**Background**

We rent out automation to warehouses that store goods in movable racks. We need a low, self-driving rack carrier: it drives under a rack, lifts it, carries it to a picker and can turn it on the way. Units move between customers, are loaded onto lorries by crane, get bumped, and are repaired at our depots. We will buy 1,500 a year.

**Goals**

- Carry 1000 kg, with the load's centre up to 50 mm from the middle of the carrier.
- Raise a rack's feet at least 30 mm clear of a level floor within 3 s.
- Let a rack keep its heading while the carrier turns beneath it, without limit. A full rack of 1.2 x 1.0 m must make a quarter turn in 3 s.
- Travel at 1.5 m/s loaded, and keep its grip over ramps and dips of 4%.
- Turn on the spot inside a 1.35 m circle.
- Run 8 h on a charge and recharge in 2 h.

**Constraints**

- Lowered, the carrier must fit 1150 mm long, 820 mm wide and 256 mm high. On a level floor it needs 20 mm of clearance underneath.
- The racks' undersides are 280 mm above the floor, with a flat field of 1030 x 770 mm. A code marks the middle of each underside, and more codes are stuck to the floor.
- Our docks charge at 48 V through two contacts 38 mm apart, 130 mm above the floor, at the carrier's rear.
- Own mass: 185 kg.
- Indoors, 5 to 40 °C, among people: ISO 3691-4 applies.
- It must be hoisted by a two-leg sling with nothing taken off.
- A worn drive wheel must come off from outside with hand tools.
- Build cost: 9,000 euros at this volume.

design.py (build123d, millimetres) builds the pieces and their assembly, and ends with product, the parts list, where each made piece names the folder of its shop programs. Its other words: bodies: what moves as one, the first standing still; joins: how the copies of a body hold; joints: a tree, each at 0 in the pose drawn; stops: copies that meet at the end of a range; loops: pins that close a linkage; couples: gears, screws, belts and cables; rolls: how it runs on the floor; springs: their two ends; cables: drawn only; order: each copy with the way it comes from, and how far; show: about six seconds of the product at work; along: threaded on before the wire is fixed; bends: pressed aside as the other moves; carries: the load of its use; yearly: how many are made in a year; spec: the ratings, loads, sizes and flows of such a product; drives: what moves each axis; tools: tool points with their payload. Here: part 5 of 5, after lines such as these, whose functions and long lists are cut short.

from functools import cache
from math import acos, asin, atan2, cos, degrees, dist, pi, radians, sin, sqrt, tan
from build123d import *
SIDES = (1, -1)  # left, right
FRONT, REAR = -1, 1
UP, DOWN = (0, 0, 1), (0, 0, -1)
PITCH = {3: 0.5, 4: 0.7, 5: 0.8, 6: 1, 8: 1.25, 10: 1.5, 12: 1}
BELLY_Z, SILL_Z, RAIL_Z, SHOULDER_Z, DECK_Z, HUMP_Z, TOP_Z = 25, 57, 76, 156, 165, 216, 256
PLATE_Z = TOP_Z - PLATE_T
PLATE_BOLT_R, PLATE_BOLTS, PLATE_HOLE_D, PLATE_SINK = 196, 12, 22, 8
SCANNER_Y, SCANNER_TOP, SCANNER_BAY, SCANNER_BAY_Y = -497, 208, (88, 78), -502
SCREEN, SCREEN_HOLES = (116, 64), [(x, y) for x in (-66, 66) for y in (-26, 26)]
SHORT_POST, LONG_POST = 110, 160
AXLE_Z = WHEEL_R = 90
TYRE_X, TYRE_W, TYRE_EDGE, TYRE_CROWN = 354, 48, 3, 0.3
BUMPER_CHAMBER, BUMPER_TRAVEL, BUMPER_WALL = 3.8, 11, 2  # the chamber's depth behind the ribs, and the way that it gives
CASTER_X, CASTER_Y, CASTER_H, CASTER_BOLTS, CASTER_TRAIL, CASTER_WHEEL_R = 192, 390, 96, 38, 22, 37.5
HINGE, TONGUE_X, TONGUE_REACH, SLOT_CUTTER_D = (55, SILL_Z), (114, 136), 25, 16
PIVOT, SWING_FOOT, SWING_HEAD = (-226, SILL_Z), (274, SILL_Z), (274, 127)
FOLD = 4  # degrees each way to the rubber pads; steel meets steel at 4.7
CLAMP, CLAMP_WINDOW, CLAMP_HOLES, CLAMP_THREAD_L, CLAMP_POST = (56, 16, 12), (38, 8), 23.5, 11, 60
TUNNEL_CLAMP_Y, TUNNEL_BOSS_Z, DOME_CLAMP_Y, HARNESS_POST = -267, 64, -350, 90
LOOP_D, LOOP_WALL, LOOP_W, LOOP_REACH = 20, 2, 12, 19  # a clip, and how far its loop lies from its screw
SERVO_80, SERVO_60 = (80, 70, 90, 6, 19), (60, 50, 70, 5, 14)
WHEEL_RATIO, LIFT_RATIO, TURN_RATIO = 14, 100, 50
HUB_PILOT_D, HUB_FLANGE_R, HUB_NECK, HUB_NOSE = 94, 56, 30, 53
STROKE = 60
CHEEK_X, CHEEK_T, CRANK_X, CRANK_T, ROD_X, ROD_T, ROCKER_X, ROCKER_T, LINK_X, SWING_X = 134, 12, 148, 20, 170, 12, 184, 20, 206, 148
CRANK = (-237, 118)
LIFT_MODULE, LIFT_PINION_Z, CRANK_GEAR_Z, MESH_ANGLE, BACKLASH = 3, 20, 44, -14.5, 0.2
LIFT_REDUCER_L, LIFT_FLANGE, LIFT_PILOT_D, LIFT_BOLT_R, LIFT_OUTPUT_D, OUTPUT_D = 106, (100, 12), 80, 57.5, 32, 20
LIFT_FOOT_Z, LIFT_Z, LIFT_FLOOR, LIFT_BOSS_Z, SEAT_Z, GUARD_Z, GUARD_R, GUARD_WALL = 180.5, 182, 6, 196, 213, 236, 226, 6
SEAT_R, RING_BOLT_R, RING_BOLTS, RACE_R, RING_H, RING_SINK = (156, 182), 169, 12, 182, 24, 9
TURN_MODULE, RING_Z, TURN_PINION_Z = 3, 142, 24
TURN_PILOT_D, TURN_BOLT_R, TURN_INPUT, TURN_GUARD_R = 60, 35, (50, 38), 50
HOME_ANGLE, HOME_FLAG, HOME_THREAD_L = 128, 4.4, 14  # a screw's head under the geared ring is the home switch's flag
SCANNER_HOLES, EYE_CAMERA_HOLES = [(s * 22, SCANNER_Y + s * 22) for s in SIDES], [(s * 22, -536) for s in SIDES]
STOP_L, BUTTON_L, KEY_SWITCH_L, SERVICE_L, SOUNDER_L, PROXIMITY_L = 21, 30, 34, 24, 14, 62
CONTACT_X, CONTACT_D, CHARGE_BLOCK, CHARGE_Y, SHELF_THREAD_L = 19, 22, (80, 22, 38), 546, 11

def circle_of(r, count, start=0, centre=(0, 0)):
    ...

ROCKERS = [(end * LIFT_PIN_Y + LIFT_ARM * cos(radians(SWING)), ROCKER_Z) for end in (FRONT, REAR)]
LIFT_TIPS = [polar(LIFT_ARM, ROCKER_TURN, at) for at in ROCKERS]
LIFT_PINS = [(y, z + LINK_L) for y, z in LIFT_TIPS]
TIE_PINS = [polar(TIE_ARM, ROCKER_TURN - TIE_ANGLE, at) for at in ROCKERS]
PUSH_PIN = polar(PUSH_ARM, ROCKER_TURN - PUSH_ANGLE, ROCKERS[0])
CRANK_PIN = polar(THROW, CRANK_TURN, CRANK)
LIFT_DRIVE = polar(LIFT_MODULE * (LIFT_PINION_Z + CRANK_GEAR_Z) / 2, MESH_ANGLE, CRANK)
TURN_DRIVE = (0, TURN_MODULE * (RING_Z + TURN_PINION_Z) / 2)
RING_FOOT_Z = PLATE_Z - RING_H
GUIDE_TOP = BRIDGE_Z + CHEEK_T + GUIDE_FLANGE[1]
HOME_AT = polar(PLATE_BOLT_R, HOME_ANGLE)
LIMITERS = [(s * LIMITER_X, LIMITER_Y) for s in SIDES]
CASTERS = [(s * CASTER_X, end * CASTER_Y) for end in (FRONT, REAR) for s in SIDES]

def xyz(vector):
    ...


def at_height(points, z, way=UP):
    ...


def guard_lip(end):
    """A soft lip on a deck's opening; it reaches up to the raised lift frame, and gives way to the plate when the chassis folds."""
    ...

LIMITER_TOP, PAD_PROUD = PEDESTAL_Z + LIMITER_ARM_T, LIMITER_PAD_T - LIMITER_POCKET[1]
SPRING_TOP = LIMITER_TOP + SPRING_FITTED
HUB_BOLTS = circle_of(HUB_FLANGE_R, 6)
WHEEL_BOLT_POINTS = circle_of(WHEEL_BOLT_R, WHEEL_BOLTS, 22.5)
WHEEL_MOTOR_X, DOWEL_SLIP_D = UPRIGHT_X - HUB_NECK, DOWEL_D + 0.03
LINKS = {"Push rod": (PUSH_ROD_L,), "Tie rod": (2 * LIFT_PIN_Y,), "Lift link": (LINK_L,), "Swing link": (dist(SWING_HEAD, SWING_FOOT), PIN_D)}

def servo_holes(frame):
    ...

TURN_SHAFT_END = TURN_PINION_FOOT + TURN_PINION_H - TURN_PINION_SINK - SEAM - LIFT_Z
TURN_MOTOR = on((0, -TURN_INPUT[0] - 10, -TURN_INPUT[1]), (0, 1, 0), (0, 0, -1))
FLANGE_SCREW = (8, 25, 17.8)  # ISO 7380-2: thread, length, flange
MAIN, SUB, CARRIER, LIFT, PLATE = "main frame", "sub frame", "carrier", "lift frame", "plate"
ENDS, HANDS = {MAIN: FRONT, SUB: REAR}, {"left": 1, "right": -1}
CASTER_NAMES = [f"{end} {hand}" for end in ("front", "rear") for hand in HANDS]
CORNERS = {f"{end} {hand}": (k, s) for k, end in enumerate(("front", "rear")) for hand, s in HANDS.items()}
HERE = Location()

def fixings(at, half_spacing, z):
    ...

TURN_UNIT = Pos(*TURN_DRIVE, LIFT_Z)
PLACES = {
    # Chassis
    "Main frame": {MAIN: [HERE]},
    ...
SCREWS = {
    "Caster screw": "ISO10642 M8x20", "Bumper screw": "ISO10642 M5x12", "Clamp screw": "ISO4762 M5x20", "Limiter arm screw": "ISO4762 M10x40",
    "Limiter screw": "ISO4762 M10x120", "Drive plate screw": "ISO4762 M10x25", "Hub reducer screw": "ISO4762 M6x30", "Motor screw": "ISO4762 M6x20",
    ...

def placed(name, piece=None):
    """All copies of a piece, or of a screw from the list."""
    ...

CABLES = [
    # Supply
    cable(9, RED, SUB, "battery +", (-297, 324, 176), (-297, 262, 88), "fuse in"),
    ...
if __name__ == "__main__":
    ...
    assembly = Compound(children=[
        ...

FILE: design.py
        *placed("Front guard lip", guard_lip(FRONT)),  # Front guard lip
        *placed("Rear guard lip", guard_lip(REAR)),  # Rear guard lip
        *placed("Deck screw"),  # Deck screw
    ])


# ---- The product

def copies(name, *bodies):
    """The names of a piece's copies, or of those on some bodies."""
    owners = [body for body, places in PLACES[name].items() for place in places]
    return [f"{name}-{k + 1}" for k, body in enumerate(owners) if not bodies or body in bodies]


def place_of(copy):
    name, number = copy.rsplit("-", 1)
    return [place for places in PLACES[name].values() for place in places][int(number) - 1]


def female(places, d, depth):
    return [{"male": False, "d": d, "pitch": PITCH[d], "from": xyz(p.position), "to": xyz((p * Pos(0, 0, -depth)).position)} for p in places]


def male(d, length):
    return [{"male": True, "d": d, "pitch": PITCH[d], "from": [0, 0, 0], "to": [0, 0, -length]}]


def panel_thread(d, z0, z1, outside=True):
    return [{"male": outside, "d": d, "pitch": 1, "from": [0, 0, z0], "to": [0, 0, z1]}]


def motor_flange(frame, place=HERE):
    return female([place * p for p in at_height(servo_holes(frame), 0, DOWN)], frame[3], 12)


def made(name, material, finish, **more):
    return {name: {"folder": name.lower().replace(" ", "_"), "material": material, "finish": finish, **more}}


def bought(sold_as, finish, parts):
    """The parts of one bought unit, each with its grams and threads."""
    return {name: {"bought": sold_as, "finish": finish, "grams": grams, **({"threads": threads} if threads else {})} for name, (grams, threads) in parts.items()}


ORANGE, CHARCOAL, BLACK, FRAME_PAINT, PLATE_PAINT = "#f5872a plastic", "#3c3c3e plastic", "#2b2b2d plastic", "#2b2b2d paint", "#58585a paint"
CAST, ALLOY, PLATE_STEEL, TOUGH_STEEL, FREE_STEEL = "aluminium A356", "aluminium 6061-T6", "structural steel S355", "alloy steel 42CrMo4", "free-cutting steel 11SMnPb30"
BLACKED, ZINC = "blackened steel", "zinc steel"

MADE = [
    (("Main frame", "Sub frame", "Lift frame"), CAST, FRAME_PAINT),  # ordered from the foundry in the T6 temper
    (("Top plate",), ALLOY, PLATE_PAINT),
    (("Camera cover",), "aluminium 5052-H32", PLATE_PAINT),
    (("Drive plate", "Wheel hub", "Axle beam"), ALLOY, "aluminium"),
    (("Motor cheek", "Switch cheek", "Bridge", "Cross tube", "Bearing boss", "Crank stop"), PLATE_STEEL, FRAME_PAINT),
    (("Rocker", "Rocker hub", "Push rod", "Tie rod", "Lift link", "Swing link", "Limiter arm", "Pin foot", "End washer", "Cover bracket", "Hoist bush"), PLATE_STEEL, BLACKED),
    (("Hinge pin", "Pivot pin", "Link pin", "Rocker axle", "Guide post", "Crank shaft", "Crank", "Turn pinion"), TOUGH_STEEL, "steel"),
    (("Crank gear", "Lift pinion"), "case-hardening steel 16MnCr5", "steel"),
    (("Axle collar", "Limiter post", "Limiter cap"), FREE_STEEL, BLACKED),
    (("Nose bracket", "Camera bracket", "Board tray"), "galvanised steel DX51D", ZINC),
    (("Limiter spring",), "spring steel", BLACKED),
    (("Guide bush",), "phosphor bronze", "bronze"),
    (("Charge contact",), "copper", "silver"),
    (("Charge block",), "phenolic laminate", BLACK),
    (("Limiter pad",), "rubber NBR", "black rubber"),
    (("Tyre",), "TPU", BLACK),
    (("Shell",), "ABS", ORANGE),
    (("Front deck", "Rear deck", "Front fascia", "Rear fascia", "Left arch", "Right arch", "Hub cap", "Gear guard"), "ABS", CHARCOAL),
    (("Window", "Scanner cover"), "acrylic", "#1c1e22 plastic"),
    (("Light lens",), "acrylic", "#6a6c70 plastic"),
    (("Camera pane",), "acrylic", "clear"),
    (("Control board", "Power board"), "FR4", "#1d6b3a plastic"),
]
BOUGHT = [
    ("48 V 1 kW servo motor, 3.2 N m at 3000 rpm, with encoder, a second sin/cos safety encoder (PL d) and 24 V spring brake", "black paint",
     {"Wheel motor": (2750, []), "Wheel rotor": (900, [])}),
    ("48 V 750 W servo motor, 2.4 N m at 3000 rpm, with encoder and 24 V spring brake", "black paint", {"Lift motor": (2400, []), "Lift rotor": (750, [])}),
    ("48 V 400 W servo motor, 1.3 N m at 3000 rpm, with encoder and 24 V spring brake", "black paint", {"Turn motor": (1350, []), "Turn rotor": (400, [])}),
    (f"planetary wheel hub reducer {WHEEL_RATIO}:1, sealed, on taper rollers for 7 kN", "steel", {
        "Hub reducer": (2500, motor_flange(SERVO_80) + female(at_height(HUB_BOLTS, HUB_NECK), 6, 10)), "Hub reducer input": (200, []),
        "Hub reducer flange": (1300, female(at_height(WHEEL_BOLT_POINTS, HUB_NECK + HUB_NOSE), 6, 12))}),
    (f"planetary reducer {LIFT_RATIO}:1, square flange of 100, 220 N m, 400 N m peak, on taper rollers for 10 kN radial", "steel", {
        "Lift reducer": (3000, motor_flange(SERVO_80) + female(at_height(circle_of(LIFT_BOLT_R, 4, 45), LIFT_REDUCER_L), 8, LIFT_FLANGE[1])), "Lift reducer input": (200, []),
        "Lift reducer output": (1800, [])}),
    (f"right-angle planetary reducer {TURN_RATIO}:1, size 80, 60 N m", "steel", {
        "Turn reducer": (1700, motor_flange(SERVO_60, TURN_MOTOR) + female(at_height(circle_of(TURN_BOLT_R, 4, 45), 0), 5, 14)), "Turn reducer input": (100, []),
        "Turn reducer output": (800, female([Pos(0, 0, TURN_SHAFT_END)], 8, 15))}),
    (f"sealed four-point slewing ring bearing, {RING_Z} outer teeth of module {TURN_MODULE}", BLACKED, {
        "Inner ring": (4900, []), "Geared ring": (6600, female(at_height(circle_of(PLATE_BOLT_R, PLATE_BOLTS), PLATE_Z), 10, RING_H) + female(at_height([HOME_AT], RING_FOOT_Z, DOWN), 8, HOME_THREAD_L))}),
    ("twin-wheel swivel castor, 75 mm antistatic polyurethane (under 10 Mohm to the floor), 300 kg", ZINC, {
        "Caster plate": (750, female(fixings((0, 0), (CASTER_BOLTS, CASTER_BOLTS), CASTER_H), 8, 9)), "Caster fork": (550, []), "Caster wheels": (600, [])}),
    ("sealed spherical roller bearing 22206 (BS2-2206-2RS), 30 x 62 x 25, C0 60 kN", "steel", {"Bearing outer ring": (170, []), "Bearing inner ring": (170, [])}),
    (f"hollow rubber safety edge, trips within 3 mm and gives {BUMPER_TRAVEL}, two wires with an 8k2 end resistor", "black rubber", {"Bumper": (410, [])}),
    ("aluminium dovetail rail for a safety edge, 15 x 4, bent and countersunk", "aluminium", {"Bumper rail": (190, [])}),
    *((f"self-adhesive EPDM lip profile 24 x 6, {length} long", "black rubber", {name: (length // 15, [])}) for name, length in (("Front guard lip", 800), ("Rear guard lip", 880))),
    ("flanged PTFE-lined bush ISO 3547, 20 x 23 x 11.5", "bronze", {"Flanged bush": (12, [])}),
    ("flanged PTFE-lined bush ISO 3547, 30 x 34 x 16", "bronze", {"Rocker bush": (32, [])}),
    ("graphite-plugged bronze bush ISO 4379, 16 x 20 x 12, for 100 MPa", "bronze", {"Rod bush": (11, [])}),
    ("flanged button head screw ISO 7380-2 M8 x 25, 10.9", ZINC, {"Pin foot screw": (13, male(*FLANGE_SCREW[:2]))}),
    ("parallel key DIN 6885 A, 8 x 7", "steel", {"Crank key": (7, [])}),
    ("inductive proximity switch M12, 24 V, PNP, 4 mm", "steel", {"Proximity switch": (30, panel_thread(12, 0, -55))}),
    ("LiFePO4 battery 48 V 40 Ah, 100 A, 200 A for 10 s, with protection board, thermistors, CAN and a fused auxiliary port", "#33507a paint", {"Battery": (18000, [])}),
    ("DC contactor 150 A with a mirror contact, coil 24 V 2 W", BLACK, {"Contactor": (350, [])}),
    *((f"bolt-down fuse {amps} A 70 V in its holder", BLACK, {name: (110, [])}) for name, amps in (("Main fuse", 100), ("Charge fuse", 50))),
    ("two-pole busbar block 150 A, finger-safe", BLACK, {"Busbar": (220, [])}),
    ("slow bolt-down fuse 30 A 70 V, open within 2 s at 80 A, in its holder", BLACK, {"Shunt fuse": (40, [])}),
    ("braking shunt regulator, on at 57 V, with a resistor of 0.6 ohm for 5 kJ a stop and 15 kJ once, and a contact that opens at 120 C or when its switch sticks",
     "aluminium", {"Shunt regulator": (380, [])}),
    ("safety controller for driverless trucks, 24 V 4 W, PL e, with two sin/cos encoder inputs, delayed outputs and contactor read-back", "yellow plastic", {"Safety controller": (350, [])}),
    ("dual-axis servo drive 48 V, 2 x 30 A, 75 A peak, CANopen, with inrush limiter, a brake output and a release input for each axis, safe stop 1 and safe torque off", "black paint", {"Servo drive": (750, [])}),
    ("fanless navigation computer 24 V 15 W with RS-232 and Wi-Fi", "black paint", {"Computer": (550, [])}),
    ("self-adhesive Wi-Fi puck antenna", BLACK, {"Antenna": (20, [])}),
    ("loudspeaker 8 ohm 3 W", BLACK, {"Speaker": (70, [])}),
    ("self-adhesive piezo sounder 24 V", BLACK, {"Sounder": (8, [])}),
    ("self-adhesive LED light bar 24 V 2 W", "white plastic", {"Light bar": (10, [])}),
    ("two-part cable clamp with rubber inserts, 38 x 8, for two M5", BLACK, {"Cable clamp": (10, [])}),
    (f"rubber-lined cable clip DIN 3016, {LOOP_D} x {LOOP_W}, for M5", BLACK, {"Cable clip": (9, [])}),
    ("rubber sleeve grommet for a hole of 8", "black rubber", {"Grommet": (1, [])}),
    ("tinned copper cable lug 10 mm2, M8", "silver", {"Cable lug": (7, [])}),
    ("safety laser scanner 24 V 4 W, 270 degrees, PL d, with two OSSD outputs and switched fields", "#18181a plastic", {"Scanner": (260, female(at_height([(x, y - SCANNER_Y) for x, y in SCANNER_HOLES], 0, DOWN), 4, SHELF_THREAD_L))}),
    ("depth camera, USB 5 V 2 W", BLACK, {"Depth camera": (75, female(at_height([(x, 0) for x, y in EYE_CAMERA_HOLES], 0, DOWN), 4, SHELF_THREAD_L))}),
    ("code-reading camera with ring light, 24 V 4 W", BLACK, {"Code camera": (160, [])}),
    ("touchscreen 4.3 inch, 24 V 3 W", "#18181a plastic", {"Touchscreen": (170, female(at_height(SCREEN_HOLES, 0), 3, 8))}),
    ("emergency stop button 16 mm, latching, two normally closed contacts, 24 V 2 A", "#e2202c plastic", {"Stop button": (25, panel_thread(16, 0, -STOP_L))}),
    ("push button 19 mm, 24 V 2 A", "#55565a plastic", {"Key": (20, panel_thread(19, 0, -BUTTON_L))}),
    ("flush key switch 19 mm, key free in both positions, 60 V 5 A", "steel", {"Main switch": (35, panel_thread(19, 0, -KEY_SWITCH_L))}),
    ("flush key switch 19 mm, spring return, two contacts, 24 V 2 A", "steel", {"Release switch": (35, panel_thread(19, 0, -KEY_SWITCH_L))}),
    ("flush two-pole panel socket 19 mm with cap and shrouded contacts, 60 V 8 A", BLACK, {"Service socket": (20, panel_thread(19, 0, -SERVICE_L))}),
    ("panel nut M16x1", "steel", {"Stop button nut": (4, panel_thread(16, 0, 4, False))}),
    ("panel nut M19x1", "steel", {"Panel nut": (3, panel_thread(19, 0, 3, False))}),
    *((f"hexagon spacer M5 x {length}, male and female", ZINC, {name: (grams, male(5, 8) + female([Pos(0, 0, length)], 5, 12))})
      for name, length, grams in (("Clamp post", CLAMP_POST, 40), ("Harness post", HARNESS_POST, 60), ("Short post", SHORT_POST, 74), ("Long post", LONG_POST, 108))),
]
STANDARD = {**SCREWS, "Dowel": "ISO2338 8x24", "Pin clip": "DIN6799 12", "Switch nut": "ISO4035 M12x1", "Camera nut": "ISO10511 M4", "Contact nut": "ISO4032 M8", "Standoff": "STANDOFF M3x8"}
SEEN_SCREWS = ("Plate screw", "Hub cap screw", "Deck screw", "Screen screw", "Camera cover screw")
BODIES = list(dict.fromkeys(body for places in PLACES.values() for body in places))
X_AXIS, Y_AXIS, Z_AXIS = [1, 0, 0], [0, 1, 0], [0, 0, 1]


def joined(how, name, *hosts):
    """Joins each copy of a piece to the copies of its hosts on the same body."""
    return [[a, b, how] for body in PLACES[name] for a in copies(name, body) for host in hosts for b in copies(host, body)]


def paired(how, name, host):
    return [[a, b, how] for a, b in zip(copies(name), copies(host))]


def hinge(name, on_body, at, axis=X_AXIS, moves=None, **more):
    return {"name": name, "type": "hinge", "on": on_body, "moves": moves or name, "at": xyz(at), "axis": axis, **more}


def loop(first, second, x, at):
    return {"between": [first, second], "at": xyz((x, *at)), "axis": X_AXIS}


def geared(follows, drive, ratio, follower, driver, **more):
    return {"follows": follows, "drive": drive, "ratio": ratio, "between": [follower, driver], **more}


def put(names, way=UP, travel=300):
    return [{"put": list(names), "from": list(way), "travel": travel}]


def along_z(names, travel=40, way=1):
    """Steps for copies that come in along their own axis, as screws do."""
    ways = {copy: tuple(xyz(way * place_of(copy).z_axis.direction)) for copy in names}
    return [step for each in dict.fromkeys(ways.values()) for step in put([c for c in names if ways[c] == each], each, travel)]


def clip_on(names):
    return [step for copy in names for step in put([copy], xyz(-place_of(copy).x_axis.direction), 25)]


def first(*names):
    return [{"put": list(names)}]


def bench(name, steps, way=UP, travel=300):
    """Steps that build a group aside, and the one that brings it in."""
    return [{"group": name, "steps": steps}, *put([f"@{name}"], way, travel)]


def outward(s):
    return (s, 0, 0)


def running_gear(body):
    k = [MAIN, SUB].index(body)
    casters = [f"Caster {part}-{2 * k + n}" for n in (1, 2) for part in ("plate", "fork", "wheels")]
    return [*put(casters[:3], DOWN, 120), *put(casters[3:], DOWN, 120), *along_z(copies("Caster screw", body)),
            *put(copies("Bumper rail", body), (0, ENDS[body], 0), 320), *along_z(copies("Bumper screw", body), 25), *put(copies("Bumper", body), (0, ENDS[body], 0), 320),
            *along_z(copies("Grommet", body), 15)]


def foot_steps(foot, pin, travel):
    """A pin is pressed into its foot, and then goes into its bush."""
    return bench(f"{pin.lower()} in its foot", first(foot) + along_z([pin], 70, -1), xyz(-place_of(pin).z_axis.direction), travel)


def clamp_steps(body):
    return along_z(copies("Clamp post", body), 20) + along_z(copies("Cable clamp", body), 20) + along_z(copies("Clamp screw", body), 30)


def harness_steps():
    """With the lift and the drive units in, the harness is laid past them."""
    clamps, screws = copies("Cable clamp", MAIN)[2:], copies("Clamp screw", MAIN)[4:]
    return put(copies("Harness post"), UP, 200) + put(clamps + copies("Cable clip", MAIN)[:4], UP, 120) + along_z(screws + copies("Clip screw", MAIN)[:4], 100)


def chassis_steps():
    """The sub frame comes down with the hinge's feet on its tongues."""
    feet, steps = copies("Pin foot", MAIN), first("Sub frame-1") + along_z(copies("Flanged bush", SUB), 20) + running_gear(SUB)
    for foot, pin in zip(feet, copies("Hinge pin")):
        steps += foot_steps(foot, pin, 50)
    steps = first("Main frame-1") + running_gear(MAIN) + bench("sub frame", steps + along_z(feet[2:4], 30)) + along_z(copies("Pin foot screw", MAIN)[:8], 30)
    steps += put(["Axle beam-1"]) + along_z(copies("Beam screw"), 100) + along_z(copies("Cable clamp", MAIN)[:2], 20) + along_z(copies("Clamp screw", MAIN)[:4], 30)
    steps += clamp_steps(SUB) + put(copies("Cable clip")[4:], UP, 120) + along_z(copies("Clip screw")[4:], 100) + put(copies("Limiter post"))
    for n in (1, 2):
        steps += bench(f"limiter arm {n}", first(f"Limiter arm-{n}") + put([f"Limiter pad-{2 * n - 1}"], DOWN, 20) + put([f"Limiter pad-{2 * n}"], UP, 20))
    return steps + along_z(copies("Limiter arm screw"), 100) + put(copies("Limiter spring")) + put(copies("Limiter cap")) + put(copies("Limiter screw"))


def drive_steps(n, hand, s):
    share = lambda name, count: copies(name, MAIN)[count * (n - 1):count * n]
    unit_steps = [*first(f"Hub reducer-{n}", f"Hub reducer input-{n}", f"Hub reducer flange-{n}"), *put([f"Drive plate-{n}"], outward(s), 70), *along_z(share("Hub reducer screw", 6)),
                  *put([f"Wheel motor-{n}", f"Wheel rotor-{n}"], outward(-s), 40), *along_z(share("Motor screw", 4), 160)]
    return [*along_z(share("Dowel", 2)), *bench(f"{hand} drive unit", unit_steps, outward(s), 260), *along_z(share("Drive plate screw", 4))]


def wheel_steps(n, hand, s):
    return [*bench(f"{hand} wheel", [*first(f"Wheel hub-{n}"), *put([f"Tyre-{n}"], outward(s), 60)], outward(s), 70), *along_z(copies("Wheel screw", f"{hand} wheel")),
            *put([f"Hub cap-{n}"], outward(s), 30), *along_z(copies("Hub cap screw", f"{hand} wheel"))]


def bushed(name, body):
    """A rod with its bushes pressed in."""
    bushes = copies("Rod bush", body) + copies("Flanged bush", body)
    return [*first(*copies(name, body)), *along_z(bushes, 20)]


def end_steps(body):
    return [*along_z(copies("End washer", body), 20), *along_z(copies("End screw", body), 25)]


def linkage_steps(hand, s):
    """One side's rockers and rods are pinned together, and then slid onto the axles and the crank pin."""
    front, rear, steps = f"front {hand} rocker", f"rear {hand} rocker", []
    rocker = lambda body: [*first(*copies("Rocker", body)), *along_z(copies("Rocker hub", body), 25, -1), *along_z(copies("Rocker bush", body), 25), *along_z(copies("Link pin", body), 25)]
    steps += bench(front, rocker(front)) + bench(f"{hand} tie rod", bushed("Tie rod", f"{hand} tie rod"), outward(-s), 25) + bench(rear, rocker(rear), outward(s), 25)
    steps += bench(f"{hand} push rod", bushed("Push rod", f"{hand} push rod"), outward(-s), 25) + clip_on(copies("Pin clip", front)[1:] + copies("Pin clip", rear)[1:])
    return bench(f"{hand} linkage", steps, outward(s), 70)


def carrier_steps():
    steps = [*first("Bridge-1"), *put(["Motor cheek-1"], outward(1), 30), *put(copies("Cross tube"), outward(-1), 30), *put(["Switch cheek-1"], outward(-1), 30),
             *along_z(copies("Bearing boss") + copies("Crank stop"), 30), *along_z(copies("Flanged bush", CARRIER), 20), *along_z(copies("Link pin", CARRIER), 25)]
    unit_steps = [*first("Lift reducer-1", "Lift reducer input-1", "Lift reducer output-1"), *put(["Lift motor-1", "Lift rotor-1"], outward(-1), 40), *along_z(copies("Motor screw", CARRIER), 150)]
    # The gearmotor goes in from above with its pinion on, and is screwed on from outside
    steps += [{"group": "lift gearmotor", "steps": unit_steps + put(["Lift pinion-1"], outward(1), 40)}, {"put": ["@lift gearmotor"], "path": [[-35, 0, 0], [0, 0, 130]]}]
    steps += along_z(copies("Lift reducer screw")) + put(["Crank shaft-1"], outward(1), 340)
    steps += [step for n, s in enumerate(SIDES, 1) for step in put([f"Bearing outer ring-{n}", f"Bearing inner ring-{n}"], outward(s), 50)]
    steps += [*along_z(copies("Crank key"), 15), *put(["Crank gear-1"], outward(1), 30), *put(["Crank-1"], outward(-1), 30), *along_z(copies("Link pin", "crank"), 25)]
    steps += [*put(["Gear guard-1"], outward(1), 45), *along_z(copies("Guard screw"), 45)]
    steps += along_z(copies("Proximity switch", CARRIER), 70) + along_z(copies("Switch nut", CARRIER)[:2], 50)
    steps += [{"put": [copy], "path": [[20, 0, 0], [0, 0, -120]]} for copy in copies("Switch nut", CARRIER)[2:]]
    steps += [*put(copies("Rocker axle"), outward(1), 410), *along_z(copies("Axle collar"), 70), *along_z(copies("Collar screw"), 20)]
    for hand, s in HANDS.items():
        steps += bench(f"{hand} swing link", bushed("Swing link", f"{hand} swing link"), outward(s), 30)
    for foot, pin in zip(copies("Pin foot")[-4:], copies("Pivot pin")):
        steps += foot_steps(foot, pin, 20)
    steps += clip_on(copies("Pin clip", CARRIER)) + linkage_steps("left", 1) + linkage_steps("right", -1) + clip_on(copies("Pin clip", "crank")) + end_steps(CARRIER)
    return steps + put(copies("Guide bush"), UP, 70) + along_z(copies("Guide bush screw")) + clamp_steps(CARRIER)


def lift_frame_steps():
    unit_steps = [*first("Turn reducer-1", "Turn reducer input-1", "Turn reducer output-1"), *put(["Turn motor-1", "Turn rotor-1"], (0, -1, 0), 40), *along_z(copies("Turn motor screw"), 130)]
    ring_steps = first("Inner ring-1", "Geared ring-1") + along_z(copies("Home screw")) + along_z(copies("Dowel", PLATE))
    return [*first("Lift frame-1"), *along_z(copies("Link pin", LIFT), 25), *put(copies("Guide post"), DOWN, 50), *bench("turn gearmotor", unit_steps, DOWN, 70),
            *along_z(copies("Turn reducer screw")), *clamp_steps(LIFT), *along_z(copies("Proximity switch", LIFT), 70), *along_z(copies("Switch nut", LIFT), 50),
            *bench("slewing ring", ring_steps, UP, 50), *along_z(copies("Ring screw")), *put(["Turn pinion-1"], UP, 50), *end_steps("turn pinion")]


def lift_steps():
    """The whole lift is built on the bench, where its links go onto their pins from the side."""
    steps = carrier_steps() + bench("lift frame", lift_frame_steps())
    for name, (k, s) in CORNERS.items():
        steps += bench(f"{name} link", bushed("Lift link", f"{name} link"), outward(s), 40) + clip_on(copies("Pin clip", f"{name} rocker")[:1])
    return steps + clip_on(copies("Pin clip", LIFT))


def equipment_steps():
    cameras = [*first("Camera bracket-1"), *along_z(copies("Code camera"), 50), *along_z(copies("Camera screw")), *along_z(copies("Camera nut"), 20)]
    nose = [*first("Nose bracket-1"), *put(["Scanner-1", "Depth camera-1"], UP, 30), *along_z(copies("Shelf screw", MAIN), 20)]
    block_steps = [*first("Charge block-1"), *along_z(copies("Charge contact"), 20), *along_z(copies("Contact nut")[:2], 25), *along_z(copies("Cable lug"), 20),
                   *along_z(copies("Contact nut")[2:], 20), *put(["Nose bracket-2"], DOWN, 30), *along_z(copies("Shelf screw", SUB), 20)]
    tray = [*first("Board tray-1"), *put(copies("Standoff"), DOWN, 15), *put(copies("Antenna"), UP, 20), *put(["Control board-1"], UP, 20), *along_z(copies("Board screw", MAIN))]
    return [*bench("code cameras", cameras), *bench("nose sensors", nose), *bench("charging contacts", block_steps), *along_z(copies("Bracket screw"), 100),
            *put([*copies("Servo drive"), "Computer-1", "Speaker-1", *copies("Contactor"), "Main fuse-1", "Charge fuse-1", "Busbar-1", "Shunt regulator-1", "Shunt fuse-1",
                  "Safety controller-1", "Power board-1"]),
            *along_z(copies("Unit screw"), 100), *along_z(copies("Board screw", SUB), 100), *bench("board tray", tray), *along_z(copies("Tray screw"))]


def cover_steps(body, end):
    n, brackets, screws = [MAIN, SUB].index(body) + 1, copies("Cover bracket", body), copies("Cover screw", body)
    switches = copies("Stop button", body) + copies("Key", body) + copies("Main switch", body) + copies("Release switch", body) + copies("Service socket", body)
    panel_steps = [*first(*copies("Front fascia", body), *copies("Rear fascia", body)), *along_z(switches, 50), *along_z(copies("Stop button nut", body) + copies("Panel nut", body)),
                   *along_z(copies("Sounder", body), 20, -1), *put(brackets[:2], (0, -end, 0), 20), *along_z(screws[:4], 20)]
    steps = bench(f"{body} fascia", panel_steps)
    for k, (name, s) in enumerate((("Left arch", -end), ("Right arch", end)), 2):
        steps += bench(f"{name.lower()} {n}", [*first(f"{name}-{n}"), *put([brackets[k]], outward(-s), 20), *along_z(screws[2 * k:2 * k + 2], 20)], UP, 220)
    steps += along_z(copies("Foot screw", body), 100) + put(copies("Short post", body) + copies("Long post", body), UP, 220)
    if body == MAIN:
        steps += bench("front shell", [*first("Shell-1"), *along_z(["Window-1"], 20)]) + along_z(copies("Shell screw", body))
        steps += [step for n in (1, 2) for step in bench(f"status light {n}", first(f"Light lens-{n}") + put([f"Light bar-{n}"], DOWN, 20), UP, 60)]
        steps += put(["Scanner cover-1"], UP, 60) + bench("front deck", first("Front deck-1") + put(["Front guard lip-1"], UP, 20))
    else:
        steps += put(["Shell-2"]) + along_z(copies("Shell screw", body))
        steps += bench("rear deck", [*first("Rear deck-1"), *put(["Touchscreen-1"], DOWN, 70), *along_z(copies("Screen screw")), *put(["Rear guard lip-1"], UP, 20)])
    return steps + along_z(copies("Deck screw", body))


def assembly_order():
    steps = chassis_steps() + equipment_steps() + bench("lift unit", lift_steps()) + along_z(copies("Pin foot screw")[8:], 30)
    steps += bench("camera cover", first("Camera cover-1") + put(["Camera pane-1"], DOWN, 20), UP, 30) + along_z(copies("Camera cover screw"))
    steps += drive_steps(1, "left", 1) + drive_steps(2, "right", -1) + put(["Battery-1"]) + along_z(copies("Battery screw"), 100) + harness_steps()
    steps += cover_steps(SUB, REAR) + cover_steps(MAIN, FRONT) + wheel_steps(1, "left", 1) + wheel_steps(2, "right", -1)
    steps += bench("top plate", first("Top plate-1") + put(copies("Hoist bush"), DOWN, 30), UP, 50)
    return steps + along_z(copies("Plate screw"))


product = {
    "name": "Low warehouse lifting robot, 1000 kg",
    "yearly": 1500,
    "pieces": {**{name: entry for names, material, finish in MADE for each in names for name, entry in made(each, material, finish).items()},
               **{name: entry for row in BOUGHT for name, entry in bought(*row).items()},
               **{name: {"bought": size, **({"finish": BLACKED} if name in SEEN_SCREWS else {})} for name, size in STANDARD.items()}},
    "bodies": {body: [copy for name in PLACES for copy in copies(name, body)] for body in BODIES},
    "joins": [
        *joined("weld", "Bridge", "Motor cheek", "Switch cheek"), *joined("weld", "Cross tube", "Motor cheek", "Switch cheek"),
        ["Bearing boss-1", "Motor cheek-1", "weld"], ["Bearing boss-2", "Switch cheek-1", "weld"], *joined("weld", "Crank stop", "Motor cheek"), *joined("weld", "Rocker hub", "Rocker"),
        *([a, b, "press"] for name in ("Link pin", "Flanged bush") for a, b in zip(copies(name, CARRIER), ("Motor cheek-1", "Switch cheek-1"))),
        *([a, b, "press"] for a, b in zip(copies("Link pin", "crank"), ("Crank gear-1", "Crank-1"))),
        *paired("press", "Hinge pin", "Pin foot"), *([a, b, "press"] for a, b in zip(copies("Pivot pin"), copies("Pin foot")[-4:])),
        *joined("press", "Link pin", "Rocker", "Lift frame"), *joined("press", "Flanged bush", "Sub frame", "Swing link"), *joined("press", "Rocker bush", "Rocker hub"),
        *joined("press", "Rod bush", *LINKS), *joined("press", "Crank shaft", "Bearing inner ring", "Crank gear", "Crank"),
        *joined("press", "Dowel", "Main frame", "Geared ring"), *joined("press", "Standoff", "Board tray"), *paired("press", "Lift pinion", "Lift reducer output"),
        *joined("press", "Guide post", "Lift frame"), *joined("press", "Hoist bush", "Top plate"), *joined("press", "Grommet", "Main frame", "Sub frame"), *paired("snap", "Pin clip", "Link pin"), *paired("snap", "Bumper", "Bumper rail"),
        *paired("overmould", "Tyre", "Wheel hub"), *joined("glue", "Window", "Shell"), *joined("glue", "Antenna", "Board tray"), *joined("glue", "Sounder", "Front fascia"),
        *([pad, f"Limiter arm-{k // 2 + 1}", "glue"] for k, pad in enumerate(copies("Limiter pad"))), *joined("glue", "Camera pane", "Camera cover"),
        *joined("glue", "Light lens", "Shell"), *paired("glue", "Light bar", "Light lens"), *joined("glue", "Scanner cover", "Scanner"),
        *joined("glue", "Front guard lip", "Front deck"), *joined("glue", "Rear guard lip", "Rear deck"),
    ],
    "joints": [
        *(hinge(f"{hand} {part}", MAIN, (s * x, 0, AXLE_Z)) for hand, s in HANDS.items() for part, x in (("wheel", TYRE_X), ("rotor", WHEEL_MOTOR_X))),
        # Nothing holds the fold: the floor under the rear casters sets it, a dip one way and a ramp the other
        hinge("fold", MAIN, (0, *HINGE), moves=SUB, range=[-FOLD, FOLD], holds_by="load"),
        hinge("carrier pivot", MAIN, (0, *PIVOT), moves=CARRIER),
        *(hinge(f"{hand} swing link", CARRIER, (s * SWING_X, *SWING_HEAD)) for hand, s in HANDS.items()),
        {"name": "lift", "type": "slide", "on": CARRIER, "moves": LIFT, "at": [0, 0, GUIDE_TOP], "axis": Z_AXIS, "range": [0, STROKE]},
        hinge("crank", CARRIER, (0, *CRANK)),
        hinge("lift pinion", CARRIER, (CRANK_X, *LIFT_DRIVE)),
        hinge("lift rotor", CARRIER, (0, *LIFT_DRIVE)),
        *(hinge(f"{name} rocker", CARRIER, (s * ROCKER_X, *ROCKERS[k])) for name, (k, s) in CORNERS.items()),
        *(hinge(f"{name} link", f"{name} rocker", (s * LINK_X, *LIFT_TIPS[k])) for name, (k, s) in CORNERS.items()),
        *(hinge(f"{hand} {kind}", f"front {hand} rocker", (s * ROD_X, *at)) for hand, s in HANDS.items() for kind, at in (("push rod", PUSH_PIN), ("tie rod", TIE_PINS[0]))),
        hinge(PLATE, LIFT, (0, 0, PLATE_Z), Z_AXIS),
        hinge("turn pinion", LIFT, (*TURN_DRIVE, LIFT_Z), Z_AXIS),
        hinge("turn rotor", LIFT, (TURN_UNIT * TURN_MOTOR).position, Y_AXIS),
        *(hinge(f"{name} fork", MAIN if y < 0 else SUB, (x, y, CASTER_H), Z_AXIS) for name, (x, y) in zip(CASTER_NAMES, CASTERS)),
        *(hinge(f"{name} caster", f"{name} fork", (x, y + CASTER_TRAIL, CASTER_WHEEL_R)) for name, (x, y) in zip(CASTER_NAMES, CASTERS)),
    ],
    "loops": [
        *(loop(f"{hand} swing link", SUB, s * SWING_X, SWING_FOOT) for hand, s in HANDS.items()),
        *(loop(f"{name} link", LIFT, s * LINK_X, LIFT_PINS[k]) for name, (k, s) in CORNERS.items()),
        *(loop(f"{hand} tie rod", f"rear {hand} rocker", s * ROD_X, TIE_PINS[1]) for hand, s in HANDS.items()),
        *(loop(f"{hand} push rod", "crank", s * ROD_X, CRANK_PIN) for hand, s in HANDS.items()),
    ],
    "couples": [
        *(geared(f"{hand} rotor", f"{hand} wheel", WHEEL_RATIO, f"Hub reducer input-{n}", f"Hub reducer flange-{n}", unit=True) for n, hand in enumerate(HANDS, 1)),
        geared("lift pinion", "crank", -CRANK_GEAR_Z / LIFT_PINION_Z, "Lift pinion-1", "Crank gear-1"),
        geared("lift rotor", "lift pinion", LIFT_RATIO, "Lift reducer input-1", "Lift reducer output-1", unit=True),
        geared("turn pinion", PLATE, -RING_Z / TURN_PINION_Z, "Turn pinion-1", "Geared ring-1"),
        geared("turn rotor", "turn pinion", TURN_RATIO, "Turn reducer input-1", "Turn reducer output-1", unit=True),
    ],
    "stops": [
        {"joint": "fold", "at": FOLD, "between": ["Limiter pad-1", "Limiter post-1"]}, {"joint": "fold", "at": -FOLD, "between": ["Limiter pad-2", "Limiter cap-1"]},
        *({"joint": "lift", "at": at, "between": ["Crank gear-1", "Crank stop-1"]} for at in (0, STROKE)),
    ],
    "springs": [{"copy": copy, "from": [MAIN, [*at, LIMITER_TOP]], "to": [SUB, [*at, SPRING_TOP]]} for copy, at in zip(copies("Limiter spring"), LIMITERS)],
    "bends": [[lip, "Top plate-1"] for lip in ("Front guard lip-1", "Rear guard lip-1")],
    # Rails
    #   48 V, 100 A, and 130 A for the second that a loaded start takes: battery, main fuse, main contactor, busbar (25 mm2), and from there both servo drives (10 mm2, 65 A each)
    #     The shunt regulator takes the braking current that a full battery refuses, and holds the rail at 57 V. Its own fuse passes a loaded stop's 2.4 kJ, and blows at a stuck
    #     switch's 80 A after 7.7 kJ at most; its contact lies in the main contactor's coil lead, whose other cores loop through it
    #   48 V, 30 A: charging contacts, charge contactor, charge fuse, the battery's charge port (10 mm2); the contacts are dead until the robot has docked
    #   48 V, 5 A: the battery's auxiliary port through a 7 A fuse, or a charger on the service socket through another and an ideal diode; the main switch, both converters
    #     The charger wakes a flat battery, and feeds both 24 V rails without it
    #   24 V, 3 A, logic: power board, control board, and from its plugs safety controller, computer, switches, charge coil, lights and sounder; 5 V and 3.3 V are made on the board
    #   24 V, 3 A, brakes: power board, control board, the drives' bus cables
    # Motors: each has an orange cable (three phases, earth, brake; 25 A rated, 65 A peak) and a green one (encoder), on right-angle plugs
    #   left drive: left wheel and lift;  right drive: right wheel and plate.  The drives switch the brakes, and take CAN from the control board
    #   Each wheel motor's second, sin/cos encoder has a yellow cable of its own, straight to the safety controller
    # Safety controller (ISO 3691-4, PL d), on its own yellow cables; the control board can ask it for a stop, but can't hold the drives on
    #   inputs, each monitored by itself: the scanner's two OSSDs, both stop buttons (two contacts each), each bumper, both safety encoders, the main contactor's mirror contact,
    #     the release switch (two contacts), the lift-low switch, and the control board's 24 V enable
    #   outputs: the scanner's field for the speed, two torque-off channels and the wheel axis's brake release to each drive, the main contactor's coil
    #   While the release switch's key is held, the wheels' brakes are freed so that the robot can be pushed: not while a stop is latched, and not over 0.3 m/s
    #     The release inputs of the lift's and the plate's axes are not wired, so a raised rack stays up
    #   A stop is of category 1: the motors brake first; at standstill, or after 1.2 s, torque goes off, the brakes shut and the contactor opens
    #   Stop buttons and bumpers latch until key 1 is pressed. While key 2 is held, the robot may creep at 0.05 m/s away from a pressed bumper, with the lift up or down; whoever holds it watches the way
    #   Backward, where the scanner doesn't see, it allows 0.05 m/s, and without key 2 only with the lift down: 3 to trip the bumper, 2.5 in 50 ms and 1.3 of braking make 6.8 of the 11 that it gives
    #     The lift-low switch's signal runs on to it through the control board, which asks for a stop if the switch stays on while the lift rises
    # Control board, inputs: keys 3 and 4, lift low, lift high, plate home, the charge contactor's mirror contact, and CAN from battery and safety controller
    # Control board, outputs: charge contactor, status lights, sounder. Plugs of different kinds of lead don't fit one another's sockets
    # Computer: RS-232 to the control board, scanner data, depth camera, both code cameras and touchscreen (supply and data in one cable each), speaker, two antennas
    # Cables that cross the hinge or rise with the lift are clamped at both ends of their free length. Clamps and clips hold every run 15 or more off the lift's linkage
    "cables": CABLES,
    "rolls": {"along": [0, -1, 0], "wheels": [*([f"{hand} wheel", f"Tyre-{n}"] for n, hand in enumerate(HANDS, 1)),
                                              *([f"{name} caster", f"Caster wheels-{n}"] for n, name in enumerate(CASTER_NAMES, 1))]},
    "drives": [
        *({"joint": f"{hand} wheel", "by": [f"Wheel motor-{n}", f"Wheel rotor-{n}"], "rated": 42, "peak": 110, "speed": 1275, "brake": True} for n, hand in enumerate(HANDS, 1)),
        # The lift's force is that at the crank's worst angle; its peak and the plate's are the drives' current limits
        {"joint": "lift", "by": ["Lift motor-1", "Lift rotor-1"], "rated": 11500, "peak": 18200, "speed": 30, "brake": True},
        {"joint": PLATE, "by": ["Turn motor-1", "Turn rotor-1"], "rated": 300, "peak": 540, "speed": 60, "brake": True},
    ],
    "tools": [{"on": "Top plate-1", "at": [0, 0, TOP_Z], "payload_kg": 1000}],
    "carries": [{"on": ["Top plate-1"], "newtons": 9810}],
    "order": assembly_order(),
    "show": [{"move": {"roll": 200, "fold": 0}, "seconds": 1.5}, {"move": {"lift": STROKE, "fold": 0}, "seconds": 2}, {"move": {PLATE: 90}, "seconds": 1.5},
             {"move": {PLATE: 0}, "seconds": 1.5}, {"move": {"lift": 0, "fold": 0}, "seconds": 2}, {"move": {"roll": 0}, "seconds": 4}],
    "spec": {"size": [820, 1150, 256], "grams": 185000, "volts": 48, "run_hours": 8},
}
